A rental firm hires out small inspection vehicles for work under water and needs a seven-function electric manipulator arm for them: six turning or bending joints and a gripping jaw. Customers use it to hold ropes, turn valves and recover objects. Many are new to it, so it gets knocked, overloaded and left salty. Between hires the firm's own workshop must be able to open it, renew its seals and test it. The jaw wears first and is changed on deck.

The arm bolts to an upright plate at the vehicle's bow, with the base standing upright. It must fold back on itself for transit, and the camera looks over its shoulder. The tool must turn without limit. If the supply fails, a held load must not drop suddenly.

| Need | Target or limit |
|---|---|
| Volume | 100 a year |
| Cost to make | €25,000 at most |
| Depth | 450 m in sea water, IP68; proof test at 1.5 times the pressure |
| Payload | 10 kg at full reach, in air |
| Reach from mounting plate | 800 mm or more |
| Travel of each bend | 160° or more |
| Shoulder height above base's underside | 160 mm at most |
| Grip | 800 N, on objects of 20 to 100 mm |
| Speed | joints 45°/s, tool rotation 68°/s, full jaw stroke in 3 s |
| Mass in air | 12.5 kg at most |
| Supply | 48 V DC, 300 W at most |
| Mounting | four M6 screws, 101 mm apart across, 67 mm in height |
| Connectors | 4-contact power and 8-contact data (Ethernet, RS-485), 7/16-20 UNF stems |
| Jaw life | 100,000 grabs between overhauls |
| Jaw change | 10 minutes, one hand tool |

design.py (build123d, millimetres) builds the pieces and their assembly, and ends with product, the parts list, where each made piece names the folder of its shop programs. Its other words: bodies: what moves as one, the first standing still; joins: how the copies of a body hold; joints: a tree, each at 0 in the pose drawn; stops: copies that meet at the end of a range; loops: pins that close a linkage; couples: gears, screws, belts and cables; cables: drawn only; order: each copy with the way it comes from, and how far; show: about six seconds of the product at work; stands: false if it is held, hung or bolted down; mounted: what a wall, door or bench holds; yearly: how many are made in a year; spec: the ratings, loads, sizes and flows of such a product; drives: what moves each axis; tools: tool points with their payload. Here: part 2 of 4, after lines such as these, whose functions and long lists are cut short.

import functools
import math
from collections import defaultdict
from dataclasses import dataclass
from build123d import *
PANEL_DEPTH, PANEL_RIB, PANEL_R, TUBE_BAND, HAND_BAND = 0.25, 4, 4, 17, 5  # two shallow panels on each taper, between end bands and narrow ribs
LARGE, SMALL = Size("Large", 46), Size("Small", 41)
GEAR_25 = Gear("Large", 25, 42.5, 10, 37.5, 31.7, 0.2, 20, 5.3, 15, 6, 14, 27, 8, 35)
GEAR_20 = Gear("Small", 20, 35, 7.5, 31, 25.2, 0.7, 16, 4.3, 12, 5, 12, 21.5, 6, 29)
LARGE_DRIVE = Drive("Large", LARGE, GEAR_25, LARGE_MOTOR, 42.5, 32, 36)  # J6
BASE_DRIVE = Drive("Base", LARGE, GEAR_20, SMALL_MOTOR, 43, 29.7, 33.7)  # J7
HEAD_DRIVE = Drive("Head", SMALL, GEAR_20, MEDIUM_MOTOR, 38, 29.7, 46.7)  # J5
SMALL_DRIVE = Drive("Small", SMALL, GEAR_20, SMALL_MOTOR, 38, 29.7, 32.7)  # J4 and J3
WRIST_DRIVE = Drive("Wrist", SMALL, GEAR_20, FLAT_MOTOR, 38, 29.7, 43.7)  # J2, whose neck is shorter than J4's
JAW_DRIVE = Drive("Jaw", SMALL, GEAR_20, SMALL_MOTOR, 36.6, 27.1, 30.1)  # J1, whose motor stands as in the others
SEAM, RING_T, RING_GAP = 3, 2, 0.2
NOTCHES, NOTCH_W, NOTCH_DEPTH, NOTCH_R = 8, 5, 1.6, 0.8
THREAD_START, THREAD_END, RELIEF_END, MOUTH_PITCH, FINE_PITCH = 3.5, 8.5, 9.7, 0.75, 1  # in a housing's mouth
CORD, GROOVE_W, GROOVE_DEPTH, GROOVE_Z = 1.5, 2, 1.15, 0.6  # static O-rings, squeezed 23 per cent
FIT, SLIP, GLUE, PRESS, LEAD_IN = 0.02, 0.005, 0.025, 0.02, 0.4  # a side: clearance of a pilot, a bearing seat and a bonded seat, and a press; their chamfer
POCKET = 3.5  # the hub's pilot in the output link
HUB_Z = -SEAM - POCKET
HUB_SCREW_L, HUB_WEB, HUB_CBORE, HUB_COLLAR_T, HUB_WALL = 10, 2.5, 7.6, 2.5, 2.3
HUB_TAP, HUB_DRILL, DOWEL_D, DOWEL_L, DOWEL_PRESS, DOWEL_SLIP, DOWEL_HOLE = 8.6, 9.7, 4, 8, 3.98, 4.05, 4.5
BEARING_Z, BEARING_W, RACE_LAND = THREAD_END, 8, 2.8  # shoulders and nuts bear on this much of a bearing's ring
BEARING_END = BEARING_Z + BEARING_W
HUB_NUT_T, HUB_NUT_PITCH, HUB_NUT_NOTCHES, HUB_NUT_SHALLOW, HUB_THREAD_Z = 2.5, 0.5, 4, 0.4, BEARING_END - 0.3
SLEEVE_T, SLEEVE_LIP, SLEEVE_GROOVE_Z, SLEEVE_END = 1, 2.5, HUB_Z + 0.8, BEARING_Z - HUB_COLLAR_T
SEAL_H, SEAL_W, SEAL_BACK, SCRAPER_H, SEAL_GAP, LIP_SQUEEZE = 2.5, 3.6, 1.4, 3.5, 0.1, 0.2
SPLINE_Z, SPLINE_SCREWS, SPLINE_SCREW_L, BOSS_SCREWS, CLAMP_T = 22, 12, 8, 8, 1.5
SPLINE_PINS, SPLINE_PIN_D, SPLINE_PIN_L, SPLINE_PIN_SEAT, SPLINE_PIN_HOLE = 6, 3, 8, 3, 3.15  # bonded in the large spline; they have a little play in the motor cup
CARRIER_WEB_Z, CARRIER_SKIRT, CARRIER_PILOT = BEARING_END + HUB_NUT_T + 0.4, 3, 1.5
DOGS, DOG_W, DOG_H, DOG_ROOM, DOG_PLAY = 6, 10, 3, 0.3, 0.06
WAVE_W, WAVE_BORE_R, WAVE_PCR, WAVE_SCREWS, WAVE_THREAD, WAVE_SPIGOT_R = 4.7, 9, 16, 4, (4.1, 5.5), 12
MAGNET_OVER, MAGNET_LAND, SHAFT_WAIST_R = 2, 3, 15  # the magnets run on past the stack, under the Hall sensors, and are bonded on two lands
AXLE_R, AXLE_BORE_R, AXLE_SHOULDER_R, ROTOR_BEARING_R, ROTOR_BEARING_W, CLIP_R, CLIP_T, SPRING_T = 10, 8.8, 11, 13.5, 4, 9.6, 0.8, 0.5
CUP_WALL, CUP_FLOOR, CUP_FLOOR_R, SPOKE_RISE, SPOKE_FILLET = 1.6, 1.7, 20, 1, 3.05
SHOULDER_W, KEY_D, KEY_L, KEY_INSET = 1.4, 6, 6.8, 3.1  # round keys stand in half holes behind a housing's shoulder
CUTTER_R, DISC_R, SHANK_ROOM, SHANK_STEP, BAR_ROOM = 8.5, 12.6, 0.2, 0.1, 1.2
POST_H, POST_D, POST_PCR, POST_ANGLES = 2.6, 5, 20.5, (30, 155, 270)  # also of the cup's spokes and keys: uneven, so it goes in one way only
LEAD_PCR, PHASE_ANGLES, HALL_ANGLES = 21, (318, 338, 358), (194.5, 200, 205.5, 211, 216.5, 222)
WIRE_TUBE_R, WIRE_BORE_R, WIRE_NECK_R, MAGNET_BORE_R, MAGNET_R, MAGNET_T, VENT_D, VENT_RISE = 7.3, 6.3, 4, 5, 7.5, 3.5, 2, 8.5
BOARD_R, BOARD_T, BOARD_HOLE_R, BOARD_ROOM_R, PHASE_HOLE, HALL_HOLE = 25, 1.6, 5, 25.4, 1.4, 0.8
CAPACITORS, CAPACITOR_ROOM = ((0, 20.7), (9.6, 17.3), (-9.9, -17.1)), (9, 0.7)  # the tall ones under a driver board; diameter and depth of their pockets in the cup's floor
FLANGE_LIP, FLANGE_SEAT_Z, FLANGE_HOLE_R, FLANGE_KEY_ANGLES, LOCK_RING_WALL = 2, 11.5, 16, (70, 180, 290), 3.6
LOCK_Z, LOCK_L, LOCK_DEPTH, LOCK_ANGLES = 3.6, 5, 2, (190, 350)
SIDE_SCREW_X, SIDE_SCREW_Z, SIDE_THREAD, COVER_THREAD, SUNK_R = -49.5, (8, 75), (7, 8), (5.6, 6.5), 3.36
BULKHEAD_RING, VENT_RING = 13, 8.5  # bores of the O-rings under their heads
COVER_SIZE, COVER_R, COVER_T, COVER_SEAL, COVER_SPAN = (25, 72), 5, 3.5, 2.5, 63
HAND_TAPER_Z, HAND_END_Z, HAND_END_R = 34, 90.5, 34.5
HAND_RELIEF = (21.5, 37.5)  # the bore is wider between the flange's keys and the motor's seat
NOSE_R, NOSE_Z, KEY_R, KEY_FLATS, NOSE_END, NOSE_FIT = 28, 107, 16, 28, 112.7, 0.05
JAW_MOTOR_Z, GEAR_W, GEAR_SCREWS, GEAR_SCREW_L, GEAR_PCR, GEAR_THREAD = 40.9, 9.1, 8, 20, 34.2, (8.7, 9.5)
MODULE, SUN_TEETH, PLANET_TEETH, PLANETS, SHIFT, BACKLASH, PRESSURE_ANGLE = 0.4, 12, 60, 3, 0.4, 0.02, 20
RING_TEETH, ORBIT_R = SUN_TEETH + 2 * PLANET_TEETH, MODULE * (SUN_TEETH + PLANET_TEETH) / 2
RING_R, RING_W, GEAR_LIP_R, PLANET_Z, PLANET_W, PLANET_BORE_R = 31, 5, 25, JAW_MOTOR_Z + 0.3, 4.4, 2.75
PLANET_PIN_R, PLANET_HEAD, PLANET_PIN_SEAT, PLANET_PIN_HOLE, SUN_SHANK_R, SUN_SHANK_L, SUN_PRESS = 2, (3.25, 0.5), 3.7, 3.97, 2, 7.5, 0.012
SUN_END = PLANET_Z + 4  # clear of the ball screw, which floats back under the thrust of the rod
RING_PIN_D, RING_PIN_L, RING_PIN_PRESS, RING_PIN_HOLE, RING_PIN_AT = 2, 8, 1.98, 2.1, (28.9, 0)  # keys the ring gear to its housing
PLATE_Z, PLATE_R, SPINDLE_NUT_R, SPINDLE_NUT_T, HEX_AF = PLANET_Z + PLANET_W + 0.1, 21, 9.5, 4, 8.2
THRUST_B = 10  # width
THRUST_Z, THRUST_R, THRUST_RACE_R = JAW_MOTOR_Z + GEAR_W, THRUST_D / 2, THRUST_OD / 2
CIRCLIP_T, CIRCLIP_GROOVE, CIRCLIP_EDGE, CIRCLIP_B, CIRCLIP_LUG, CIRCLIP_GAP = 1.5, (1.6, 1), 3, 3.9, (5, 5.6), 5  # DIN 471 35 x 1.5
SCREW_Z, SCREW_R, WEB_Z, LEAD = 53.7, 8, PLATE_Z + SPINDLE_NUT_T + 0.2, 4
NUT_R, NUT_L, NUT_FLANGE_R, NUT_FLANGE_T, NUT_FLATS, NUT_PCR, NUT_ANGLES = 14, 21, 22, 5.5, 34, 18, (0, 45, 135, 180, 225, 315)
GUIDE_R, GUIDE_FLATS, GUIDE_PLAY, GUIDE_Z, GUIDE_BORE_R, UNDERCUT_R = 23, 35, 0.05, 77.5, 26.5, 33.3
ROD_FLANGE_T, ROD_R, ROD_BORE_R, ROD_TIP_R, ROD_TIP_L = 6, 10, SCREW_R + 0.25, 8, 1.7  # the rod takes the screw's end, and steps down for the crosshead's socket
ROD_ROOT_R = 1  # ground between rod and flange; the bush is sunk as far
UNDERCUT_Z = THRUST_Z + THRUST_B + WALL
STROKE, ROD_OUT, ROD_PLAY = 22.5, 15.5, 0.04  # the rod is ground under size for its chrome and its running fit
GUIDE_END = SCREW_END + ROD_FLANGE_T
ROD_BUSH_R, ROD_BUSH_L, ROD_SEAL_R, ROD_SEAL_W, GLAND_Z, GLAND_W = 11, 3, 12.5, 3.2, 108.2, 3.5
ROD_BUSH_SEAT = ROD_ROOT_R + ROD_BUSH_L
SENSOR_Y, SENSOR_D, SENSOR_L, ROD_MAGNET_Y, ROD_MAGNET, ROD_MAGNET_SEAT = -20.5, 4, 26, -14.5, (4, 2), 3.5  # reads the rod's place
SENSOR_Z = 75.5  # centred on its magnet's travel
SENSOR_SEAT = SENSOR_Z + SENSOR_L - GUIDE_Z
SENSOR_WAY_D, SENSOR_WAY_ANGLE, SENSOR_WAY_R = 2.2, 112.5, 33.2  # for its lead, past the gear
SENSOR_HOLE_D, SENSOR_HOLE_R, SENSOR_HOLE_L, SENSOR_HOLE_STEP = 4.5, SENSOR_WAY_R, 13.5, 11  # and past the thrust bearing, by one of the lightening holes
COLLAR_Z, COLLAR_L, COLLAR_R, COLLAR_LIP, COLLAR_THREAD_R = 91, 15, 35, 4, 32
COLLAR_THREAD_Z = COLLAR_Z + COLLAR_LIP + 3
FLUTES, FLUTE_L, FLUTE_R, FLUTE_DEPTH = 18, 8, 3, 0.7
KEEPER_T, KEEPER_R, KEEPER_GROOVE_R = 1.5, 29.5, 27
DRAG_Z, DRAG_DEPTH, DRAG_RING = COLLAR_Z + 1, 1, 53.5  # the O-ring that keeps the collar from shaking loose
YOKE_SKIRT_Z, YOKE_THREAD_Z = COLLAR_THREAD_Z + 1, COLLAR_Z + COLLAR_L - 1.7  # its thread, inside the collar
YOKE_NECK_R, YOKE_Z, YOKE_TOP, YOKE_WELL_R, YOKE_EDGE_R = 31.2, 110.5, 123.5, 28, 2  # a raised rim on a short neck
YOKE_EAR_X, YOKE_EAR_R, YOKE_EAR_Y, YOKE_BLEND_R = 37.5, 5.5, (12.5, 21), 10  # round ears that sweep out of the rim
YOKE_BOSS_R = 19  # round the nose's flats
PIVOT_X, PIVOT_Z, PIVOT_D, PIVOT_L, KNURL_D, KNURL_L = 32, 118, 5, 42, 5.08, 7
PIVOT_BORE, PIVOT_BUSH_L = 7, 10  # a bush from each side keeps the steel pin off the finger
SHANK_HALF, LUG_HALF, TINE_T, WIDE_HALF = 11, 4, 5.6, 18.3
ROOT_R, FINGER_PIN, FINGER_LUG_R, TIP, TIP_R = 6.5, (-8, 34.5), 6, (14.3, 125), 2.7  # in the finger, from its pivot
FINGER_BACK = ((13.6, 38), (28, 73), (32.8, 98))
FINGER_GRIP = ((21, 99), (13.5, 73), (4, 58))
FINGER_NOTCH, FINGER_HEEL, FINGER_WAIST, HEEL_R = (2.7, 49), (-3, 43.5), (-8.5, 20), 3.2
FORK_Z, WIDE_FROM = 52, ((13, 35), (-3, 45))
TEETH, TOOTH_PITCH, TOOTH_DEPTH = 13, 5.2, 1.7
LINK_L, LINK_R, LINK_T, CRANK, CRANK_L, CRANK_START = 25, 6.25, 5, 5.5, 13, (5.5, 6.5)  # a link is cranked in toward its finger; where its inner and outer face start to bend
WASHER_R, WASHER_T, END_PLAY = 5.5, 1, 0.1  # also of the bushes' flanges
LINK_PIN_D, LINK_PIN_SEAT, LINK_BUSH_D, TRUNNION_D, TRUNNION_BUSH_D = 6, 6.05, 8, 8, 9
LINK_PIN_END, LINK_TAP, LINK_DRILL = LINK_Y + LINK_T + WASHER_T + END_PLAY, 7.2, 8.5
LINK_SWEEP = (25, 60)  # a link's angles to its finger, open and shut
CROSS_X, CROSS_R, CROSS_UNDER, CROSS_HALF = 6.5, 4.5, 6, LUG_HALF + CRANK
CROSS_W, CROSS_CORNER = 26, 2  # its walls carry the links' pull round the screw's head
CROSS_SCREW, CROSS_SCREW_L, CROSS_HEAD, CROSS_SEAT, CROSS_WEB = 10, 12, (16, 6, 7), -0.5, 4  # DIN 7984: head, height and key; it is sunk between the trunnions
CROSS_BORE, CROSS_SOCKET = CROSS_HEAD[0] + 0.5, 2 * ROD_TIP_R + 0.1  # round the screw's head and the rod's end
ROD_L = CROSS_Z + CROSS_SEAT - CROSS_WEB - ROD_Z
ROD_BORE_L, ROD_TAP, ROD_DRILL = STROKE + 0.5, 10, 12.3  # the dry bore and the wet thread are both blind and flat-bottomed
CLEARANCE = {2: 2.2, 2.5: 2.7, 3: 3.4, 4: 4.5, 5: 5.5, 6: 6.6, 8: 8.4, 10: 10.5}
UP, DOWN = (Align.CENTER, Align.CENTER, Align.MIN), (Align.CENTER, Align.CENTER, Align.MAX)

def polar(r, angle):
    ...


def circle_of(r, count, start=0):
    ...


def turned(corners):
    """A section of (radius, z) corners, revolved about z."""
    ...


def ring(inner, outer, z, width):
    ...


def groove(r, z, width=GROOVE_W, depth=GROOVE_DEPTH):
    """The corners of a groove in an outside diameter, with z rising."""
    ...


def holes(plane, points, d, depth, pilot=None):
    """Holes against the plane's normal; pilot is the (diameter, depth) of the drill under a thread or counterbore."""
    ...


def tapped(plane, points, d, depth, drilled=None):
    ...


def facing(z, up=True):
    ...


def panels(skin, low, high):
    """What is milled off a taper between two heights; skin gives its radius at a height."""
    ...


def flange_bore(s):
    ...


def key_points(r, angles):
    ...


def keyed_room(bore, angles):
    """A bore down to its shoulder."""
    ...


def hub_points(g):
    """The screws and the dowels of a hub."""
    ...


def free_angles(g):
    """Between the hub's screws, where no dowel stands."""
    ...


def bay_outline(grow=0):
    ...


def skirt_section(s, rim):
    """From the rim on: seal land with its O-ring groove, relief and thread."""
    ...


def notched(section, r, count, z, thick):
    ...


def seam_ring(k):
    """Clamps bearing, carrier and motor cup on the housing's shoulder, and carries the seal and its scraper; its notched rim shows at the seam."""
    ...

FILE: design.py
def sleeve_section(g, stock=0):
    """The seal's track, pressed on the hub: plunge ground, hard chromed and polished. stock is what the lathe leaves on it."""
    r, start, bore = g.track_r - FIT, HUB_Z + 0.1, g.track_r - SLEEVE_T
    return [(g.track_r - SLEEVE_LIP, start), (r + stock, start, 0.4 + stock), *groove(r + stock, SLEEVE_GROOVE_Z, depth=GROOVE_DEPTH + stock), (r + stock, SLEEVE_END), (bore, SLEEVE_END, 0.3),
            (bore, -SEAM), (g.track_r - SLEEVE_LIP, -SEAM)]


def hub_section(k):
    g, r = k.gear, k.size.bearing_r
    nose, seat, top, inner, wide = g.track_r - SLEEVE_LIP - 0.05, g.track_r - SLEEVE_T + PRESS, BEARING_END + HUB_NUT_T, g.flex_r + 1, r - HUB_WALL
    inside = [(wide, top), (wide, BEARING_Z + 3), (inner, BEARING_Z + 3)] if wide > inner + 0.5 else [(inner, top)]
    return [(g.pilot_r, HUB_Z, LEAD_IN), (nose, HUB_Z, 0.3), (nose, 0.2 - SEAM), (seat, 0.2 - SEAM, LEAD_IN), (seat, SLEEVE_END), (r + RACE_LAND, SLEEVE_END), (r + RACE_LAND, BEARING_Z),
            (r - SLIP, BEARING_Z), *groove(r - SLIP, HUB_THREAD_Z - 0.8, 0.8, 0.4), (r - SLIP, top, 0.3), *inside, (inner, g.boss_z), (g.pilot_r, g.boss_z, LEAD_IN)]


def boss_points(g):
    return circle_of(g.boss_pcr, BOSS_SCREWS, 180 / BOSS_SCREWS)


def lightening_points(g):
    return [polar(g.hub_pcr, a) for a in free_angles(g)]


def hub(k):
    """Carries the output link on the crossed roller bearing, and takes the flexspline's torque."""
    g = k.gear
    (screws, dowels), thick = hub_points(g), g.boss_z - HUB_Z
    with BuildPart() as part:
        add(turned(hub_section(k)))
        add(holes(facing(g.boss_z), screws, HUB_CBORE, thick - HUB_WEB, (CLEARANCE[4], thick)), mode=Mode.SUBTRACT)
        add(holes(facing(g.boss_z), dowels, DOWEL_PRESS, thick), mode=Mode.SUBTRACT)
        add(holes(facing(g.boss_z), lightening_points(g), HUB_CBORE, thick), mode=Mode.SUBTRACT)
        add(tapped(facing(g.boss_z), boss_points(g), g.boss_screw, thick), mode=Mode.SUBTRACT)
    return part.part


def hub_nut_section(s):
    return [(s.bearing_r, BEARING_END), (s.bearing_r + RACE_LAND, BEARING_END), (s.bearing_r + RACE_LAND, BEARING_END + HUB_NUT_T, 0.3), (s.bearing_r, BEARING_END + HUB_NUT_T)]


def hub_nut(s):
    """Clamps the bearing's inner ring, whatever its width."""
    return notched(hub_nut_section(s), s.bearing_r + RACE_LAND + HUB_NUT_SHALLOW, HUB_NUT_NOTCHES, BEARING_END, HUB_NUT_T)


def wire_tube_section(k):
    g, end = k.gear, k.magnet_z + MAGNET_T
    boss = g.boss_z + g.boss_t
    return [(WIRE_BORE_R, g.boss_z - 3, 0.6), (g.pilot_r - 0.01, g.boss_z - 3, LEAD_IN), (g.pilot_r - 0.01, boss), (g.boss_r + 0.5, boss), (g.boss_r + 0.5, g.clamp_z), (WIRE_TUBE_R, g.clamp_z),
            (WIRE_TUBE_R, k.magnet_z), (MAGNET_BORE_R - GLUE, k.magnet_z), (MAGNET_BORE_R - GLUE, end, 0.2), (WIRE_NECK_R, end, 0.3), (WIRE_NECK_R, k.slip_z), (WIRE_BORE_R, k.slip_z)]


def vent_plane(g):
    return Plane((WIRE_TUBE_R, 0, g.clamp_z + VENT_RISE), z_dir=(1, 0, 0))


def wire_tube(k):
    """Centres and clamps the flexspline, guards the wires or holds the slip ring, and brings the output's angle back to the encoder.
    Its cross hole lets air pass the slip ring, so that the whole arm is one room for the vacuum test."""
    g = k.gear
    with BuildPart() as part:
        add(turned(wire_tube_section(k)))
        add(holes(facing(g.clamp_z), boss_points(g), CLEARANCE[g.boss_screw], CLAMP_T), mode=Mode.SUBTRACT)
        add(holes(vent_plane(g), [(0, 0)], VENT_D, 2), mode=Mode.SUBTRACT)
    return part.part


def spline_points(g):
    """Screws from the carrier in the small set, pins into the motor cup in the large one."""
    return circle_of(g.pcr, SPLINE_PINS, 0) if g is GEAR_25 else circle_of(g.pcr, SPLINE_SCREWS, 180 / SPLINE_SCREWS)


def carrier_section(k):
    """The large gear fills its bore, so its carrier is a plain distance ring."""
    g, r, land = k.gear, k.size.bore_r - FIT, k.size.bore_r - RACE_LAND
    if g is GEAR_25:
        return [(land, BEARING_END), (r, BEARING_END, 0.3), (r, SPLINE_Z, 0.3), (land, SPLINE_Z)]
    skirt, pilot = k.seat_r - CARRIER_SKIRT, SPLINE_Z + CARRIER_PILOT
    inside = [(skirt, k.cup_z), (skirt, pilot), (g.r, pilot, 0.3)] if skirt > g.r else [(g.r, k.cup_z, 0.3)]
    return [(land, BEARING_END), (r, BEARING_END, 0.3), (r, k.cup_z, 0.3), *inside, (g.r, SPLINE_Z), (g.flex_r + 1.3, SPLINE_Z), (g.flex_r + 1.3, CARRIER_WEB_Z), (land, CARRIER_WEB_Z)]


def dog_outline(k, play=0):
    with BuildSketch() as outline:
        with PolarLocations(k.seat_r - CARRIER_SKIRT / 2, DOGS):
            Rectangle(2 * CARRIER_SKIRT, DOG_W + 2 * play)
    return outline.sketch


def carrier(k):
    """Centres and holds the circular spline; its skirt takes the sea's thrust round the gear, and its slots the gear's torque to the motor cup."""
    with BuildPart() as part:
        add(turned(carrier_section(k)))
        extrude(facing(k.cup_z) * dog_outline(k, DOG_PLAY), amount=-DOG_H - DOG_ROOM, mode=Mode.SUBTRACT)
        with Locations(facing(CARRIER_WEB_Z, False)), Locations(*spline_points(k.gear)):
            CounterSinkHole(CLEARANCE[3] / 2, SUNK_R, SPLINE_Z - CARRIER_WEB_Z, 90)
    return part.part


def post_points():
    return [polar(POST_PCR, a) for a in POST_ANGLES]


def long_cup(k):
    """A wide stator fills a small housing: the cup's flange runs its whole length, and its legs are the keys."""
    return k.seat_z > k.stack_end


def cup_section(k):
    m, flange = k.motor, k.seat_r - FIT
    back = [] if long_cup(k) else [(k.cup_r, k.seat_z), (k.cup_r, k.rim_z)]
    return [(m.r + GLUE, k.cup_z), (flange, k.cup_z), (flange, k.seat_z), *back, (m.r - 1, k.rim_z), (m.r - 1, k.stack_end), (m.r + GLUE, k.stack_end)]


def axle_section(k):
    tip, clip, shoulder, back = k.gear.face_z + 1.4, k.front_bearing_z - SPRING_T - CLIP_T, k.rear_bearing_z + ROTOR_BEARING_W, k.floor_z + CUP_FLOOR
    return [(AXLE_BORE_R, tip), (AXLE_R - SLIP, tip, 0.3), *groove(AXLE_R - SLIP, clip, CLIP_T, AXLE_R - SLIP - CLIP_R), (AXLE_R - SLIP, shoulder), (AXLE_SHOULDER_R, shoulder),
            (AXLE_SHOULDER_R, back), (AXLE_BORE_R, back)]


def turns_room(k):
    """Inner and outer radius of the room for the end turns."""
    return k.motor.air_r + 0.6, k.motor.r - 1


def ribs_outline(start, end, hub=0):
    """Three round-ended ribs between two radii; with hub, filleted to a disc of that radius."""
    with BuildSketch() as outline:
        for angle in POST_ANGLES:
            with Locations(polar((start + end) / 2, angle)):
                SlotCenterToCenter(end - start, KEY_D - FIT, rotation=angle)
        if hub:
            Circle(hub)
            fillet(outline.vertices().filter_by(lambda v: abs(math.hypot(v.X, v.Y) - hub) < 0.01 and (abs(v.Y) > 0.01 or v.X < 0)), SPOKE_FILLET)
    return outline.sketch


def keys_outline(k):
    """The three keys that stand out of a cup's wall."""
    ribs = ribs_outline(k.cup_r - 6, k.seat_r - KEY_INSET, k.cup_r)
    with BuildSketch() as outline:
        add(ribs)
        Circle(k.cup_r - 1, mode=Mode.SUBTRACT)
    return outline.sketch


def key_bevels(r, angles, z, arc):
    """What is chamfered off the ends of three keys, over an arc of their outer side."""
    edge = (KEY_D - FIT) / 2
    with BuildPart() as bevels:
        for angle, at in zip(angles, key_points(r, angles)):
            start = (*polar(1, angle - arc / 2), 0)
            with BuildSketch(Plane((*at, z), start, Vector(start).cross(Vector(0, 0, 1)))) as corner:
                Polygon((edge - 2 * LEAD_IN, LEAD_IN), (edge + 0.05, -LEAD_IN - 0.05), (edge + 0.05, LEAD_IN), align=None)
            revolve(corner.sketch, Axis((*at, 0), (0, 0, 1)), arc)
    return bevels.part


def gear_points():
    return circle_of(GEAR_PCR, GEAR_SCREWS)


def motor_cup(k):
    """Holds the stator; three spokes carry the rotor's hollow axle and the driver board."""
    key_r, (inner, outer) = k.seat_r - KEY_INSET, turns_room(k)
    leg_r, spoke_top = key_r if long_cup(k) else k.cup_r - KEY_D / 2 - 0.1, k.board_z + SPOKE_RISE
    with BuildPart() as part:
        extrude(facing(k.rim_z) * ribs_outline(POST_PCR, leg_r), amount=spoke_top - k.rim_z)
        extrude(facing(k.floor_z) * ribs_outline(POST_PCR - 6, leg_r, CUP_FLOOR_R), amount=CUP_FLOOR)
        add(turned([(0, k.rim_z), (outer, k.rim_z), (outer, k.roof_z), (inner, k.roof_z), (inner, k.floor_z), (0, k.floor_z)]), mode=Mode.SUBTRACT)
        if k is not JAW_DRIVE:
            if not long_cup(k):
                extrude(facing(k.seat_z) * keys_outline(k), amount=KEY_L)
            add(key_bevels(k.seat_r, POST_ANGLES, k.key_z, 180), mode=Mode.SUBTRACT)
        add(holes(facing(spoke_top), [(0, 0)], 2 * BOARD_ROOM_R, SPOKE_RISE, (2 * AXLE_BORE_R, spoke_top - k.floor_z)), mode=Mode.SUBTRACT)
        add(holes(facing(k.floor_z + CUP_FLOOR), CAPACITORS, *CAPACITOR_ROOM), mode=Mode.SUBTRACT)
        add([turned(cup_section(k)), turned(axle_section(k))])
        add(tapped(facing(k.board_z), post_points(), 2, k.board_z - k.floor_z), mode=Mode.SUBTRACT)
        if k is JAW_DRIVE:
            add(holes(facing(k.seat_z), gear_points(), CLEARANCE[2.5], k.seat_z - k.cup_z), mode=Mode.SUBTRACT)
            add(holes(facing(k.seat_z), [polar(SENSOR_WAY_R, SENSOR_WAY_ANGLE)], SENSOR_WAY_D, k.seat_z - k.cup_z), mode=Mode.SUBTRACT)
        elif k.gear is GEAR_25:
            add(holes(facing(k.cup_z, False), spline_points(k.gear), SPLINE_PIN_HOLE, SPLINE_PIN_SEAT), mode=Mode.SUBTRACT)
        else:
            with BuildSketch(facing(k.cup_z)) as dogs:
                Circle(k.seat_r - FIT)
                Circle(k.seat_r - CARRIER_SKIRT + GLUE, mode=Mode.SUBTRACT)
                add(dog_outline(k), mode=Mode.INTERSECT)
            extrude(dogs.sketch, amount=-DOG_H)
    return part.part


def shaft_section(k):
    m, face, end, seat = k.motor, k.gear.face_z, k.rear_bearing_z + ROTOR_BEARING_W, ROTOR_BEARING_R - 0.007  # N6 for the rings that turn
    shoulder, land = k.stack_z - MAGNET_OVER, k.front_bearing_z + ROTOR_BEARING_W
    waist = groove(m.bore_r - GLUE, shoulder + MAGNET_LAND, end - shoulder - 2 * MAGNET_LAND, m.bore_r - GLUE - SHAFT_WAIST_R)
    return [(seat, face, 0.3), (m.bore_r + 2, face), (m.bore_r + 2, shoulder), (m.bore_r - GLUE, shoulder), *waist, (m.bore_r - GLUE, end, LEAD_IN), (seat, end, 0.3), (seat, k.rear_bearing_z),
            (seat - 0.7, k.rear_bearing_z), (seat - 0.7, land), (seat, land)]


def wave_points():
    return circle_of(WAVE_PCR, WAVE_SCREWS, 45)


def rotor_shaft(k):
    with BuildPart() as part:
        add(turned(shaft_section(k)))
        add(tapped(facing(k.gear.face_z, False), wave_points(), 2.5, *WAVE_THREAD), mode=Mode.SUBTRACT)
    return part.part


def flange_section(s):
    floor, face_r, rim = POCKET - FLANGE_LIP, GEAR_20.track_r - 1.5, s.bore_r - FIT
    dish = [(s.bore_r - 8, FLANGE_SEAT_Z), (face_r - 1.5, THREAD_END)]
    return [(FLANGE_HOLE_R, floor, 0.5), (face_r, floor), (s.thread_r - LOCK_RING_WALL - 0.4, THREAD_END), (rim, THREAD_END), (rim, FLANGE_SEAT_Z), *dish, (FLANGE_HOLE_R, THREAD_END, 0.5)]


def roll_flange(s):
    """Takes the hub of a roll joint, and is keyed into the neck that the joint turns."""
    (screws, dowels), thick = hub_points(GEAR_20), THREAD_END + FLANGE_LIP - POCKET
    with BuildPart() as part:
        add(turned(flange_section(s)))
        add(holes(facing(FLANGE_SEAT_Z + KEY_L), key_points(s.bore_r, FLANGE_KEY_ANGLES), KEY_D - FIT, KEY_L))
        add(key_bevels(s.bore_r, FLANGE_KEY_ANGLES, FLANGE_SEAT_Z + KEY_L, 360), mode=Mode.SUBTRACT)
        add(holes(facing(THREAD_END), lightening_points(GEAR_20), HUB_CBORE, thick), mode=Mode.SUBTRACT)
        add(tapped(facing(THREAD_END), screws, 4, thick), mode=Mode.SUBTRACT)
        add(holes(facing(THREAD_END), dowels, DOWEL_SLIP, thick), mode=Mode.SUBTRACT)
    return part.part


def lock_ring_section(s):
    track, inner, floor = GEAR_20.track_r, s.thread_r - LOCK_RING_WALL, POCKET - FLANGE_LIP
    return [(track, -FLANGE_LIP, LEAD_IN), (s.r, -FLANGE_LIP, 0.3), *skirt_section(s, -RING_GAP), (inner, THREAD_END), (inner, floor), (track, floor)]


def lock_ring(s):
    """Clamps a roll flange on its shoulder and seals between neck and sleeve. It carries no torque, and frees the link for service."""
    return notched(lock_ring_section(s), s.r, NOTCHES, -FLANGE_LIP, FLANGE_LIP - RING_GAP)


def make_large_seam_ring():
    return seam_ring(LARGE_DRIVE)


def make_large_hub():
    return hub(LARGE_DRIVE)


def make_base_seam_ring():
    return seam_ring(BASE_DRIVE)


def make_base_hub():
    return hub(BASE_DRIVE)


def make_small_seam_ring():
    return seam_ring(SMALL_DRIVE)


def make_small_hub():
    return hub(SMALL_DRIVE)


def make_large_carrier():
    return turned(carrier_section(LARGE_DRIVE))


def make_base_carrier():
    return carrier(BASE_DRIVE)


def make_small_carrier():
    return carrier(SMALL_DRIVE)


def make_large_sleeve():
    return turned(sleeve_section(GEAR_25))


def make_large_wire_tube():
    return wire_tube(LARGE_DRIVE)


def make_large_hub_nut():
    return hub_nut(LARGE)


def make_large_roll_flange():
    return roll_flange(LARGE)


def make_large_lock_ring():
    return lock_ring(LARGE)


def make_small_sleeve():
    return turned(sleeve_section(GEAR_20))


def make_small_wire_tube():
    return wire_tube(SMALL_DRIVE)


def make_wrist_wire_tube():
    return wire_tube(WRIST_DRIVE)


def make_small_hub_nut():
    return hub_nut(SMALL)


def make_small_roll_flange():
    return roll_flange(SMALL)


def make_small_lock_ring():
    return lock_ring(SMALL)


def make_large_motor_cup():
    return motor_cup(LARGE_DRIVE)


def make_base_motor_cup():
    return motor_cup(BASE_DRIVE)


def make_head_motor_cup():
    return motor_cup(HEAD_DRIVE)


def make_small_motor_cup():
    return motor_cup(SMALL_DRIVE)


def make_wrist_motor_cup():
    return motor_cup(WRIST_DRIVE)


def make_jaw_motor_cup():
    return motor_cup(JAW_DRIVE)


def make_large_rotor_shaft():
    return rotor_shaft(LARGE_DRIVE)


def make_medium_rotor_shaft():
    return rotor_shaft(HEAD_DRIVE)


def make_small_rotor_shaft():
    return rotor_shaft(SMALL_DRIVE)


def make_flat_rotor_shaft():
    return rotor_shaft(WRIST_DRIVE)


def make_driver_board():
    with BuildPart() as board:
        with BuildSketch():
            Circle(BOARD_R)
            Circle(BOARD_HOLE_R, mode=Mode.SUBTRACT)
            for radius, angles, d in ((POST_PCR, POST_ANGLES, CLEARANCE[2]), (LEAD_PCR, PHASE_ANGLES, PHASE_HOLE), (LEAD_PCR, HALL_ANGLES, HALL_HOLE)):
                with Locations(*[polar(radius, a) for a in angles]):
                    Circle(d / 2, mode=Mode.SUBTRACT)
        extrude(amount=BOARD_T)
    return board.part


# ================================================================ jaw drive and jaw
def hand_skin(z):
    return SMALL.r - (SMALL.r - HAND_END_R) * (z - HAND_TAPER_Z) / (HAND_END_Z - HAND_TAPER_Z)

def hand_section():
    s, keeper = SMALL, COLLAR_Z + COLLAR_LIP + 0.05
    mouth = [(r, z + FLANGE_LIP) for r, z in flange_bore(s)[::-1]]
    return [(s.r, FLANGE_LIP, 0.3), (s.r, HAND_TAPER_Z), (HAND_END_R, HAND_END_Z), (NOSE_R - NOSE_FIT, HAND_END_Z), *groove(NOSE_R - NOSE_FIT, DRAG_Z, depth=DRAG_DEPTH),
            *groove(NOSE_R - NOSE_FIT, keeper, KEEPER_T, NOSE_R - NOSE_FIT - KEEPER_GROOVE_R),
            (NOSE_R - NOSE_FIT, NOSE_Z, LEAD_IN), (KEY_R - NOSE_FIT, NOSE_Z), (KEY_R - NOSE_FIT, NOSE_END, LEAD_IN), (ROD_BUSH_R, NOSE_END, 0.3),
            *groove(ROD_BUSH_R, GLAND_Z, GLAND_W, ROD_BUSH_R - ROD_SEAL_R)[:0:-1], (ROD_R + 0.1, GLAND_Z), (ROD_R + 0.1, GUIDE_Z), (UNDERCUT_R, GUIDE_Z), (UNDERCUT_R, UNDERCUT_Z),
            (GUIDE_BORE_R, UNDERCUT_Z), (GUIDE_BORE_R, THRUST_Z + THRUST_B), (THRUST_RACE_R, THRUST_Z + THRUST_B),
            (THRUST_RACE_R, THRUST_Z, LEAD_IN), (s.room_r, THRUST_Z), *groove(s.room_r, HAND_RELIEF[0], HAND_RELIEF[1] - HAND_RELIEF[0], -SHOULDER_W)[::-1], (s.room_r, FLANGE_SEAT_Z + FLANGE_LIP), *mouth]


def key_outline():
    """The two flats by which the nose turns the yoke."""
    with BuildSketch() as outline:
        Circle(KEY_R)
        Rectangle(KEY_FLATS, 2 * KEY_R + 1, mode=Mode.INTERSECT)
    return outline.sketch


def flatted_disc(r, flats):
    """Two flats that face along y, with the corners that a cutter leaves."""
    with BuildSketch() as outline:
        Circle(r)
        Rectangle(2 * r + 1, flats, mode=Mode.INTERSECT)
        fillet(outline.vertices().filter_by(lambda v: abs(v.Y) > 1), CUTTER_R)
    return outline.sketch


def guide_outline(play=0):
    return flatted_disc(GUIDE_R - play, GUIDE_FLATS - 2 * play)


def seat_lightening_points():
    """Three holes between each two gear screws, round the thrust bearing's seat."""
    return [at for k in (-1, 0, 1) for at in circle_of(SENSOR_HOLE_R, GEAR_SCREWS, SENSOR_WAY_ANGLE + k * SENSOR_HOLE_STEP)]


def make_jaw_housing():
    with BuildPart() as housing:
        add(turned(hand_section()))
        with Locations((0, 0, NOSE_Z)), GridLocations(KEY_FLATS - 2 * NOSE_FIT + 4, 1, 2, 1):
            Box(4, 2 * KEY_R, NOSE_END - NOSE_Z, align=UP, mode=Mode.SUBTRACT)
        extrude(facing(GUIDE_Z) * guide_outline(), amount=GUIDE_END - GUIDE_Z, mode=Mode.SUBTRACT)
        add(holes(facing(GUIDE_END, False), [(0, 0)], 2 * ROD_BUSH_R, ROD_BUSH_SEAT), mode=Mode.SUBTRACT)
        add(tapped(facing(THRUST_Z, False), gear_points(), 2.5, *GEAR_THREAD), mode=Mode.SUBTRACT)
        add(Pos(0, 0, FLANGE_LIP) * keyed_room(flange_bore(SMALL), FLANGE_KEY_ANGLES), mode=Mode.SUBTRACT)
        add(holes(facing(SENSOR_Z + SENSOR_L), [(0, SENSOR_Y)], SENSOR_D + 0.1, SENSOR_SEAT), mode=Mode.SUBTRACT)
        add(holes(facing(THRUST_Z, False), seat_lightening_points(), SENSOR_HOLE_D, SENSOR_HOLE_L), mode=Mode.SUBTRACT)
        add(panels(hand_skin, HAND_TAPER_Z + HAND_BAND, HAND_END_Z - HAND_BAND), mode=Mode.SUBTRACT)
    return housing.part


def tooth_flanks(teeth, shift, root, tip, thinned, start):
    """For each involute tooth, three points up one flank and three down the other; the first tooth stands at start pitches."""
    involute, pressure, pitch_r = lambda a: math.tan(a) - a, math.radians(PRESSURE_ANGLE), MODULE * teeth / 2
    half = (MODULE * (math.pi / 2 + 2 * shift * math.tan(pressure)) - thinned) / 2 / pitch_r + involute(pressure)
    flank = [(r, math.degrees(half - involute(math.acos(min(1, pitch_r * math.cos(pressure) / r))))) for r in (root, (root + tip) / 2, tip)]
    return [[[polar(r, (n + start) * 360 / teeth + side * a) for r, a in flank[::-side]] for side in (-1, 1)] for n in range(teeth)]


def toothed(flanks):
    edges = [flank for tooth in flanks for flank in tooth]
    with BuildSketch() as outline:
        with BuildLine():
            add([edge for flank, after in zip(edges, edges[1:] + edges[:1]) for edge in (Edge.make_three_point_arc(*flank), Edge.make_line(flank[-1], after[0]))])
        make_face()
    return outline.sketch


def wheel_radii(teeth, shift):
    """Root and tip of a hobbed wheel."""
    return MODULE * (teeth / 2 + shift - 1.25), MODULE * (teeth / 2 + shift + 1)


RING_ROOT_R, RING_TIP_R = MODULE * (RING_TEETH / 2 - SHIFT + 1.25), MODULE * (RING_TEETH / 2 - SHIFT - 0.85)
SUN_HUB_Z = JAW_MOTOR_Z + JAW_DRIVE.cup_z - GEAR_20.face_z  # the face of the jaw motor's shaft


def ring_flanks():
    return tooth_flanks(RING_TEETH, -SHIFT, RING_TIP_R, RING_ROOT_R, -BACKLASH, 0.5)


def ring_section(stock=0):
    r = RING_R + PRESS + stock
    return [(RING_TIP_R, JAW_MOTOR_Z), (r, JAW_MOTOR_Z), (r, JAW_MOTOR_Z + RING_W, LEAD_IN + stock), (RING_TIP_R, JAW_MOTOR_Z + RING_W)]


def make_planetary_ring():
    """Pressed into the gear housing; a dowel takes the torque when warmth slackens the fit."""
    with BuildPart() as part:
        add(turned([(0, JAW_MOTOR_Z), *ring_section()[1:3], (0, JAW_MOTOR_Z + RING_W)]))
        extrude(facing(JAW_MOTOR_Z) * toothed(ring_flanks()), amount=RING_W, mode=Mode.SUBTRACT)
        add(holes(facing(JAW_MOTOR_Z + RING_W), [RING_PIN_AT], RING_PIN_HOLE, RING_W), mode=Mode.SUBTRACT)
    return part.part


def sun_section(stock=0):
    shank, tip, start = SUN_SHANK_R + SUN_PRESS + stock, wheel_radii(SUN_TEETH, SHIFT)[1], SUN_HUB_Z + 0.5
    return [(0, start - SUN_SHANK_L), (shank, start - SUN_SHANK_L, 0.3 + stock), (shank, start), (tip, start), (tip, SUN_END), (0, SUN_END)]


def make_planetary_sun():
    """Its shank is thinner than the roots of its teeth, so the hob runs out freely."""
    with BuildPart() as part:
        add(turned(sun_section()))
        outline = toothed(tooth_flanks(SUN_TEETH, SHIFT, *wheel_radii(SUN_TEETH, SHIFT), BACKLASH, 0))
        extrude(facing(SUN_HUB_Z - SUN_SHANK_L) * outline, amount=THRUST_Z, mode=Mode.INTERSECT)
    return part.part


def sun_hub_section():
    front, seat, back = SUN_HUB_Z + 0.5, ROTOR_BEARING_R + PRESS, SUN_HUB_Z - 3
    return [(SUN_SHANK_R, front, 0.2), (seat + 1, front), (seat + 1, SUN_HUB_Z), (seat, SUN_HUB_Z), (seat, back, 0.3), (WAVE_SPIGOT_R, back), (WAVE_SPIGOT_R, SUN_HUB_Z - 1),
            (2 * SUN_SHANK_R, SUN_HUB_Z - 1), (2 * SUN_SHANK_R, front - SUN_SHANK_L), (SUN_SHANK_R, front - SUN_SHANK_L)]


def make_sun_hub():
    """Pressed into the jaw motor's shaft, in a wave generator's place."""
    return turned(sun_hub_section())


def planet_section(stock=0):
    tip = wheel_radii(PLANET_TEETH, -SHIFT)[1]
    return [(PLANET_BORE_R - stock, 0), (tip, 0), (tip, PLANET_W), (PLANET_BORE_R - stock, PLANET_W, 0.3 + stock)]


def make_planet():
    with BuildPart() as part:
        add(turned(planet_section()))
        extrude(toothed(tooth_flanks(PLANET_TEETH, -SHIFT, *wheel_radii(PLANET_TEETH, -SHIFT), BACKLASH, 0.5)), amount=PLANET_W, mode=Mode.INTERSECT)
    return part.part


def planet_pin_section(stock=0):
    (head_r, head_t), under, end = PLANET_HEAD, PLANET_Z - 0.1, PLATE_Z + PLANET_PIN_SEAT
    return [(0, under - head_t), (head_r, under - head_t, 0.2), (head_r, under), (PLANET_PIN_R + stock, under), (PLANET_PIN_R + stock, end, 0.3 + stock), (0, end)]


def make_planet_pin():
    """Pressed to the floor of its hole, it leaves its planet 0.2 of end play."""
    return turned(planet_pin_section())


def planet_points():
    return circle_of(ORBIT_R, PLANETS)


def spindle_section():
    clip, seat, bore = THRUST_Z + THRUST_B, THRUST_R + 0.007, HEX_AF / 2 - 0.1  # m5
    end = clip + CIRCLIP_GROOVE[0] + CIRCLIP_EDGE
    return [(bore, WEB_Z), (SPINDLE_NUT_R, WEB_Z), (SPINDLE_NUT_R, PLATE_Z), (PLATE_R, PLATE_Z, 0.3), (PLATE_R, THRUST_Z), (seat, THRUST_Z), *groove(seat, clip, *CIRCLIP_GROOVE), (seat, end, LEAD_IN),
            (NUT_R + 0.5, end), (NUT_R + 0.5, SCREW_Z), (bore, SCREW_Z)]


def make_planetary_carrier():
    """Runs in the thrust bearing, and drives the ball screw by a hexagon."""
    with BuildPart() as part:
        add(turned(spindle_section()))
        with BuildSketch(facing(WEB_Z)):
            RegularPolygon(HEX_AF / 2 + FIT, 6, major_radius=False)
        extrude(amount=SCREW_Z - WEB_Z, mode=Mode.SUBTRACT)
        add(holes(facing(PLATE_Z + PLANET_PIN_SEAT), planet_points(), PLANET_PIN_HOLE, PLANET_PIN_SEAT), mode=Mode.SUBTRACT)
    return part.part


def gear_housing_section():
    r, seat = JAW_DRIVE.seat_r - FIT, JAW_MOTOR_Z + RING_W
    return [(RING_R, JAW_MOTOR_Z, 0.3), (r, JAW_MOTOR_Z, 0.3), (r, THRUST_Z, LEAD_IN), (GEAR_LIP_R, THRUST_Z), (GEAR_LIP_R, seat), (RING_R, seat)]


def make_gear_housing():
    """Holds the ring gear, and clamps the thrust bearing's outer ring."""
    with BuildPart() as part:
        add(turned(gear_housing_section()))
        add(holes(facing(THRUST_Z), gear_points(), CLEARANCE[2.5], GEAR_W), mode=Mode.SUBTRACT)
        add(holes(facing(THRUST_Z), [polar(SENSOR_WAY_R, -SENSOR_WAY_ANGLE)], SENSOR_WAY_D, GEAR_W), mode=Mode.SUBTRACT)
        add(holes(facing(THRUST_Z), [RING_PIN_AT], RING_PIN_PRESS, GEAR_W - RING_W), mode=Mode.SUBTRACT)
    return part.part


def rod_section(stock=0):
    r, tip, shoulder = ROD_R - ROD_PLAY + stock, ROD_TIP_R - ROD_PLAY, ROD_L - ROD_TIP_L
    return [(ROD_BORE_R, 0), (GUIDE_R + 1, 0), (GUIDE_R + 1, ROD_FLANGE_T), (r, ROD_FLANGE_T), (r, shoulder, 0.8 + stock), (tip, shoulder), (tip, ROD_L, LEAD_IN), (0, ROD_L),
            (0, ROD_BORE_L), (ROD_BORE_R, ROD_BORE_L)]


def nut_points():
    return [polar(NUT_PCR, a) for a in NUT_ANGLES]


def make_push_rod():
    """Its flange slides in the housing's guide, which keeps torque and side load off the ball nut. No hole runs through it: it is part of the hull."""
    with BuildPart() as rod:
        add(turned(rod_section()))
        fillet(rod.edges().filter_by(GeomType.CIRCLE).filter_by_position(Axis.Z, ROD_FLANGE_T, ROD_FLANGE_T).sort_by(SortBy.RADIUS)[0], ROD_ROOT_R)
        extrude(guide_outline(GUIDE_PLAY), amount=ROD_L, mode=Mode.INTERSECT)
        add(tapped(facing(ROD_FLANGE_T), nut_points(), 4, ROD_FLANGE_T), mode=Mode.SUBTRACT)
        add(holes(facing(ROD_MAGNET_SEAT), [(0, ROD_MAGNET_Y)], ROD_MAGNET[0] + 2 * GLUE, ROD_MAGNET_SEAT), mode=Mode.SUBTRACT)
        add(tapped(facing(ROD_L), [(0, 0)], CROSS_SCREW, ROD_TAP, ROD_DRILL), mode=Mode.SUBTRACT)
    return rod.part


def collar_section():
    top, relief = COLLAR_Z + COLLAR_L, COLLAR_THREAD_Z
    return [(NOSE_R + 0.1, COLLAR_Z, 0.3), (COLLAR_R, COLLAR_Z, 0.6), (COLLAR_R, top, 0.6), (COLLAR_THREAD_R, top), (COLLAR_THREAD_R, relief), (COLLAR_THREAD_R + 0.2, relief),
            (COLLAR_THREAD_R + 0.2, COLLAR_Z + COLLAR_LIP), (NOSE_R + 0.1, COLLAR_Z + COLLAR_LIP)]


def make_collar():
    """Captive on the nose; turned by hand, it draws the yoke onto its flats."""
    with BuildPart() as collar:
        add(turned(collar_section()))
        with Locations((0, 0, COLLAR_Z + COLLAR_L / 2)), PolarLocations(COLLAR_R + FLUTE_R - FLUTE_DEPTH, FLUTES):
            Cylinder(FLUTE_R, FLUTE_L, mode=Mode.SUBTRACT)
    return collar.part


def yoke_section():
    """The turned blank: thread, neck, and a disc that holds rim and ears."""
    out = math.hypot(YOKE_EAR_X, YOKE_EAR_Y[1])
    return [(NOSE_R, YOKE_SKIRT_Z, LEAD_IN), (COLLAR_THREAD_R, YOKE_SKIRT_Z, 0.7), (COLLAR_THREAD_R, YOKE_THREAD_Z), (YOKE_NECK_R, YOKE_THREAD_Z), (YOKE_NECK_R, YOKE_Z),
            (out, YOKE_Z), (out, YOKE_TOP), (KEY_FLATS / 2 - 1, YOKE_TOP), (KEY_FLATS / 2 - 1, NOSE_Z), (NOSE_R, NOSE_Z)]


def yoke_crown():
    """Rim and ears as one rounded band, before the well and the fingers' slots are cut."""
    with BuildPart() as crown:
        with BuildSketch(Plane.XY.offset(YOKE_Z)) as plan:
            Circle(COLLAR_R)
            Rectangle(2 * YOKE_EAR_X + 2, 2 * YOKE_EAR_Y[1])
            fillet(plan.vertices().filter_by(lambda v: abs(v.X) < COLLAR_R), YOKE_BLEND_R)
        extrude(amount=YOKE_TOP - YOKE_Z)
        with BuildSketch(Plane.XZ), Locations((0, (YOKE_Z + YOKE_TOP) / 2)):
            RectangleRounded(2 * YOKE_EAR_X, YOKE_TOP - YOKE_Z, YOKE_EAR_R)
        extrude(amount=COLLAR_R + 1, both=True, mode=Mode.INTERSECT)
        fillet([e for e in crown.edges() if abs((e @ 0.5).Y) > YOKE_EAR_Y[1] - 0.01 and (e.geom_type != GeomType.LINE or abs((e @ 0.5).X) > YOKE_EAR_X - 0.01)], YOKE_EDGE_R)
    return crown.part


def make_yoke():
    with BuildPart() as yoke:
        add(yoke_crown())
        add(holes(facing(YOKE_TOP), [(0, 0)], 2 * YOKE_WELL_R, YOKE_TOP - YOKE_Z), mode=Mode.SUBTRACT)
        fillet(yoke.edges().filter_by(GeomType.CIRCLE).filter_by(lambda e: abs(e.radius - YOKE_WELL_R) < 0.01).sort_by(Axis.Z)[-1], YOKE_EDGE_R)
        with Locations((0, 0, YOKE_Z)):
            Box(2 * YOKE_EAR_X + 2, 2 * YOKE_EAR_Y[0], YOKE_TOP - YOKE_Z, align=UP, mode=Mode.SUBTRACT)
            Cylinder(YOKE_BOSS_R, NOSE_END - YOKE_Z, align=UP)
        add(turned([*yoke_section()[:5], (0, YOKE_Z), (0, NOSE_Z), (NOSE_R, NOSE_Z)]))
        extrude(facing(NOSE_Z) * key_outline(), amount=NOSE_END - NOSE_Z, mode=Mode.SUBTRACT)
        with Locations((PIVOT_X, 0, PIVOT_Z), (-PIVOT_X, 0, PIVOT_Z)):
            Cylinder(PIVOT_D / 2, 2 * COLLAR_R, rotation=(90, 0, 0), mode=Mode.SUBTRACT)
    return yoke.part


def fork_outline(half):
    with BuildSketch() as outline:
        with Locations((FORK_Z, 0)):
            RectangleRounded(TIP[1] + 15 - FORK_Z, 2 * (half - TINE_T), 4.5, align=(Align.MIN, Align.CENTER))
    return outline.sketch


def finger(half):
    """A curved finger, drawn flat about its pivot; it forks into two toothed tines, half out from its middle."""
    tip_out, tip_in = Vector(TIP) + Vector(polar(TIP_R, 50)), Vector(TIP) + Vector(polar(TIP_R, 215))
    lug_top, lug_low = Vector(FINGER_PIN) + Vector(polar(FINGER_LUG_R, 79)), Vector(FINGER_PIN) + Vector(polar(FINGER_LUG_R, 200))
    with BuildSketch() as outline:
        with BuildLine():
            ThreePointArc((ROOT_R, 0), *FINGER_BACK[:2])
            ThreePointArc(*FINGER_BACK[1:], tip_out)
            ThreePointArc(tip_out, Vector(TIP) + Vector(polar(TIP_R, 130)), tip_in)
            bite = ThreePointArc(tip_in, *FINGER_GRIP[:2]) + Line(*FINGER_GRIP[1:])
            ThreePointArc(FINGER_GRIP[2], FINGER_NOTCH, FINGER_HEEL)
            RadiusArc(FINGER_HEEL, lug_top, HEEL_R)
            RadiusArc(lug_top, lug_low, -FINGER_LUG_R)
            ThreePointArc(lug_low, FINGER_WAIST, (-ROOT_R, 0))
            ThreePointArc((-ROOT_R, 0), (0, -ROOT_R), (ROOT_R, 0))
        make_face()
    bite = Wire(bite.edges())
    with BuildSketch() as gullets:
        for k in range(TEETH):
            at = (k + 0.6) * TOOTH_PITCH / bite.length
            with Locations(Location(bite @ at, math.degrees(math.atan2((bite % at).Y, (bite % at).X)))):
                with Locations((0, TOOTH_DEPTH - 2.4)):
                    RectangleRounded(4, 4, 1.1, rotation=45)
    with BuildPart() as part:
        extrude(outline.sketch, amount=half, both=True)
        extrude(gullets.sketch, amount=half, both=True, mode=Mode.SUBTRACT)
        if half > SHANK_HALF:
            with BuildSketch(Plane.XY.offset(SHANK_HALF), Plane.XY.offset(-half)):
                (x0, y0), (x1, y1) = WIDE_FROM
                Polygon((2 * x0 - x1, 2 * y0 - y1), (2 * x1 - x0, 2 * y1 - y0), (2 * x1 - x0, -10), (2 * x0 - x1, -10), align=None)
            extrude(amount=half - SHANK_HALF, dir=(0, 0, 1), mode=Mode.SUBTRACT)
        with BuildSketch(Plane.XY.offset(LUG_HALF), Plane.XY.offset(-SHANK_HALF)):
            for angle in LINK_SWEEP:
                with Locations(Vector(FINGER_PIN) - Vector(polar(12, angle))):
                    SlotCenterToCenter(24, 2 * LINK_R + 2, rotation=angle)
        extrude(amount=SHANK_HALF - LUG_HALF, dir=(0, 0, 1), mode=Mode.SUBTRACT)
        extrude(Plane.YZ * fork_outline(half), amount=2 * FINGER_BACK[2][0], both=True, mode=Mode.SUBTRACT)
        Cylinder(PIVOT_BORE / 2, 2 * half, mode=Mode.SUBTRACT)
        add(holes(facing(LUG_HALF), [FINGER_PIN], LINK_PIN_SEAT, 2 * LUG_HALF), mode=Mode.SUBTRACT)
    return part.part


def make_narrow_finger():
    return finger(SHANK_HALF)


def make_wide_finger():
    return finger(WIDE_HALF)


def make_link():
    """Drawn from its eye on the crosshead along x; the eye on the finger lies lower by the crank."""
    start, end = -LINK_R - 1, LINK_L + LINK_R + 1
    with BuildPart() as link:
        with BuildSketch(Plane.XZ):
            with BuildLine():
                for z, x in zip((0, LINK_T), CRANK_START):
                    flat = Line((start, z + CRANK), (x, z + CRANK))
                    turn = TangentArc(flat @ 1, (x + CRANK_L / 2, z + CRANK / 2), tangent=flat % 1)
                    back = TangentArc(turn @ 1, (x + CRANK_L, z), tangent=turn % 1)
                    Line(back @ 1, (end, z))
                Line((start, CRANK), (start, CRANK + LINK_T))
                Line((end, 0), (end, LINK_T))
            make_face()
        extrude(amount=LINK_R + 1, both=True)
        with BuildSketch():
            SlotCenterPoint((LINK_L / 2, 0), (0, 0), 2 * LINK_R)
            Circle(TRUNNION_BUSH_D / 2, mode=Mode.SUBTRACT)
            with Locations((LINK_L, 0)):
                Circle(LINK_BUSH_D / 2, mode=Mode.SUBTRACT)
        extrude(amount=CRANK + LINK_T, mode=Mode.INTERSECT)
    return link.part


TRUNNION_POINTS, TRUNNION_END = [(-CROSS_X, 0), (CROSS_X, 0)], LINK_PIN_END + CRANK


def trunnion_planes():
    """The two sides of the crosshead, at the ends of its trunnions."""
    return [Plane((0, side * TRUNNION_END, 0), (1, 0, 0), (0, side, 0)) for side in (1, -1)]


def make_crosshead():
    """A socket on the rod's end and four trunnions, each with a neck for its washer."""
    neck = WASHER_T + END_PLAY
    with BuildPart() as head:
        with BuildSketch(Plane.XZ), Locations((0, (CROSS_R - CROSS_UNDER) / 2)):
            RectangleRounded(CROSS_W, CROSS_R + CROSS_UNDER, CROSS_CORNER)
        extrude(amount=CROSS_HALF, both=True)
        for plane in trunnion_planes():
            add(holes(plane.offset(-neck), TRUNNION_POINTS, TRUNNION_D, TRUNNION_END - neck - CROSS_HALF))
            add(holes(plane, TRUNNION_POINTS, LINK_PIN_D, neck))
            add(tapped(plane, TRUNNION_POINTS, 4, LINK_TAP, LINK_DRILL), mode=Mode.SUBTRACT)
        add(holes(facing(CROSS_R), [(0, 0)], CROSS_BORE, CROSS_R - CROSS_SEAT, (CLEARANCE[CROSS_SCREW], CROSS_R + CROSS_UNDER)), mode=Mode.SUBTRACT)
        add(holes(facing(CROSS_SEAT - CROSS_WEB), [(0, 0)], CROSS_SOCKET, CROSS_UNDER), mode=Mode.SUBTRACT)
    return head.part


# ================================================================ bought parts
CAP_HEADS = {2: (3.8, 1.5), 2.5: (4.5, 2), 4: (7, 3), 5: (8.5, 4), 6: (10, 5), 8: (13, 6)}  # ISO 4762: head and key
SUNK_HEADS = {2.5: (5.6, 1.5), 3: (6.72, 2), 4: (8.96, 2.5)}  # ISO 10642
BUTTON_HEADS = {4: (7.6, 2.2, 2.5)}  # ISO 7380: head, height and key


def socketed(corners, top, key, depth):
    with BuildPart() as screw:
        add(turned(corners))
        with BuildSketch(Plane.XY.offset(top)):
            RegularPolygon(key / 2, 6, major_radius=False)
        extrude(amount=-depth, mode=Mode.SUBTRACT)
    return screw.part


def shank(d, length):
    return [(0, -length), (d / 2, -length, 0.12 * d)]


def cap_screw(d, length):
    head, key = CAP_HEADS[d]
    return socketed([*shank(d, length), (d / 2, 0), (head / 2, 0), (head / 2, d, 0.1 * d), (0, d)], d, key, 0.55 * d)


def sunk_screw(d, length):
    head, key = SUNK_HEADS[d]
    return socketed([*shank(d, length), (d / 2, (d - head) / 2), (head / 2, 0), (0, 0)], 0, key, 0.44 * d)


def button_screw(d, length):
    head, high, key = BUTTON_HEADS[d]
    dome = [(head / 2, 0.15 * high), (0.45 * head, 0.42 * high), (0.34 * head, 0.78 * high), (0.21 * head + 0.3, high)]
    return socketed([*shank(d, length), (d / 2, 0), (head / 2, 0), *dome, (0, high)], high, key, 0.6 * high)


def make_set_screw():
    return socketed([*shank(4, LOCK_L), (2, 0), (0, 0)], 0, 2, 2)


def make_crosshead_screw():
    head, high, key = CROSS_HEAD
    return socketed([*shank(CROSS_SCREW, CROSS_SCREW_L), (CROSS_SCREW / 2, 0), (head / 2, 0), (head / 2, high, 0.6), (0, high)], high, key, 0.75 * high)


def make_link_pin():
    """Runs through a finger's lug and both of its links."""
    r, bore, floor = LINK_PIN_D / 2, 2, LINK_PIN_END - LINK_TAP
    return turned([(0, -floor), (bore, -floor), (bore, -LINK_PIN_END), (r, -LINK_PIN_END, 0.2), (r, LINK_PIN_END, 0.2), (bore, LINK_PIN_END), (bore, floor), (0, floor)])


def make_pivot_pin():
    """The knurl at its outer end bites into one ear of the yoke."""
    r, knurl = PIVOT_D / 2 - 0.005, PIVOT_L - KNURL_L
    with BuildPart() as pin:
        add(turned([(0, 0), (r, 0, 0.5), (r, knurl - 0.5), (KNURL_D / 2, knurl), (KNURL_D / 2, PIVOT_L - 0.6), (r, PIVOT_L - 0.5), (r - 0.5, PIVOT_L), (0, PIVOT_L)]))
        with Locations((0, 0, knurl)), PolarLocations(KNURL_D / 2, 20):
            Box(0.25, 0.25, KNURL_L - 0.6, rotation=(0, 0, 45), align=UP, mode=Mode.SUBTRACT)
    return pin.part


def face_groove(bore):
    """For an O-ring of this bore, in a face at z = 0."""
    inner = (bore + CORD - GROOVE_W) / 2
    return ring(inner, inner + GROOVE_W, 0, GROOVE_DEPTH)


def make_vent_plug():
    with BuildPart() as plug:
        add(socketed([*shank(8, 8), (4, 0), (6.8, 0), (6.8, 3, 0.8), (0, 3)], 3, 4, 3))
        add(face_groove(VENT_RING), mode=Mode.SUBTRACT)
    return plug.part


def dowel(d, length):
    return turned([(0, 0), (d / 2, 0, 0.1 * d), (d / 2, length, 0.1 * d), (0, length)])


def o_ring(bore):
    with BuildPart() as part:
        Torus((bore + CORD) / 2, CORD / 2)
    return part.part


def make_bay_o_ring():
    path = bay_outline(COVER_SEAL).wire()
    with BuildPart() as part:
        with BuildSketch(Plane(path @ 0, z_dir=path % 0)):
            Circle(CORD / 2)
        sweep(path=path)
    return part.part


def race(inner, outer, z, width, part):
    """The inner or outer ring of a bearing; the rolling parts are drawn as a ridge on the inner one."""
    split_r, land, middle, ridge = outer - 0.44 * (outer - inner), inner + 0.42 * (outer - inner), z + width / 2, 0.2 * (outer - inner)
    track = lambda r: [(r, middle - ridge), (r + ridge, middle), (r, middle + ridge)]
    if part == "outer":
        return turned([(split_r, z), (outer, z, 0.3), (outer, z + width, 0.3), (split_r, z + width), *track(split_r)[::-1]])
    r = split_r - 0.03
    return turned([(inner, z, 0.3), (land, z), (land, z + 0.5), (r, z + 0.5), *track(r), (r, z + width - 0.5), (land, z + width - 0.5), (land, z + width), (inner, z + width, 0.3)])


def snap_ring(inner, outer, z, thick):
    with BuildPart() as part:
        add(ring(inner, outer, z, thick))
        with Locations((outer, 0, z)):
            Box(outer, 0.3 * inner, thick, align=UP, mode=Mode.SUBTRACT)
    return part.part


def lip_seal(inner, outer, z, width):
    """A U-cup between two radii, open to the sea at z; its lips are drawn free, so they stand into shaft and seat."""
    wall, heel = (outer - inner) / 3, z + 0.6 * width
    return turned([(inner - LIP_SQUEEZE, z, 0.15), (inner + wall, z), (inner + wall, heel), (outer - wall, heel), (outer - wall, z), (outer + LIP_SQUEEZE, z, 0.15), (outer + 0.03, heel),
                   (outer + 0.03, z + width, 0.2), (inner + 0.03, z + width, 0.2), (inner + 0.03, heel)])


def scraper(g):
    """Keeps silt off the seal and the seal in its gland."""
    face, track = -RING_GAP - RING_T, g.track_r - FIT
    return turned([(track - 0.1, face), (track + 0.7, face), (track + 1.3, face + 0.8), (g.scraper_r - 1, face + 0.8), (g.scraper_r - 1, face), (g.scraper_r + 0.04, face),
                   (g.scraper_r + 0.04, 0, 0.2), (track + 0.5, 0), (track + 0.5, face + 1.2)])


def circular_spline(g):
    with BuildPart() as part:
        add(turned([(g.flex_r + 0.2, SPLINE_Z), (g.r - 0.01, SPLINE_Z, 0.4), (g.r - 0.01, g.end_z, 0.4), (g.flex_r + 0.2, g.end_z)]))  # the fine teeth are drawn smooth
        add(holes(facing(g.end_z), spline_points(g), SPLINE_PIN_D + 0.02 if g is GEAR_25 else 3, g.w), mode=Mode.SUBTRACT)
    return part.part


def flexspline(g):
    low, top, wall, r = g.boss_z + 0.8, g.end_z - 0.3, 0.6, g.flex_r
    with BuildPart() as part:
        add(turned([(g.pilot_r, g.boss_z), (g.boss_r, g.boss_z), (g.boss_r, low), (r - 0.2, low, 1.5), (r - 0.2, SPLINE_Z - 0.5), (r + 0.15, SPLINE_Z), (r + 0.15, top),
                    (r - 0.2 - wall, top), (r - 0.2 - wall, low + wall, 1.2), (g.boss_r, low + wall), (g.boss_r, g.boss_z + g.boss_t), (g.pilot_r, g.boss_z + g.boss_t)]))
        add(holes(facing(g.boss_z + g.boss_t), boss_points(g), CLEARANCE[g.boss_screw], g.boss_t), mode=Mode.SUBTRACT)
    return part.part


def wave_generator(g):
    """Hollow, with a spigot that enters the rotor shaft."""
    front, web, back, rim, spigot = SPLINE_Z + 0.3, g.face_z - WAVE_W, g.face_z, g.flex_r - 0.85, ROTOR_BEARING_R - FIT
    outer, inner = rim - 1.6, rim - 4
    with BuildPart() as part:
        add(turned([(WAVE_BORE_R, web), (inner - 1, web), (inner - 1, front), (inner, front), (inner, front + 1), (outer, front + 1), (outer, front), (rim, front, 0.2), (rim, back, 0.2), (outer, back),
                    (outer, back - 1), (inner, back - 1), (inner, back), (spigot, back), (spigot, back + 2, 0.3), (WAVE_SPIGOT_R, back + 2), (WAVE_SPIGOT_R, back), (WAVE_BORE_R, back)]))
        with Locations(facing(web, False)), Locations(*wave_points()):
            CounterSinkHole(1.4, 2.8, WAVE_W, 90)
    return part.part


def stator_stack(k):
    m = k.motor
    with BuildPart() as part:
        add(ring(m.air_r, m.r, k.stack_z, m.stack))
        with Locations((0, 0, k.stack_z)), PolarLocations(m.air_r, 18):
            Box(2.4, 1.2, m.stack, align=UP, mode=Mode.SUBTRACT)
    return part.part
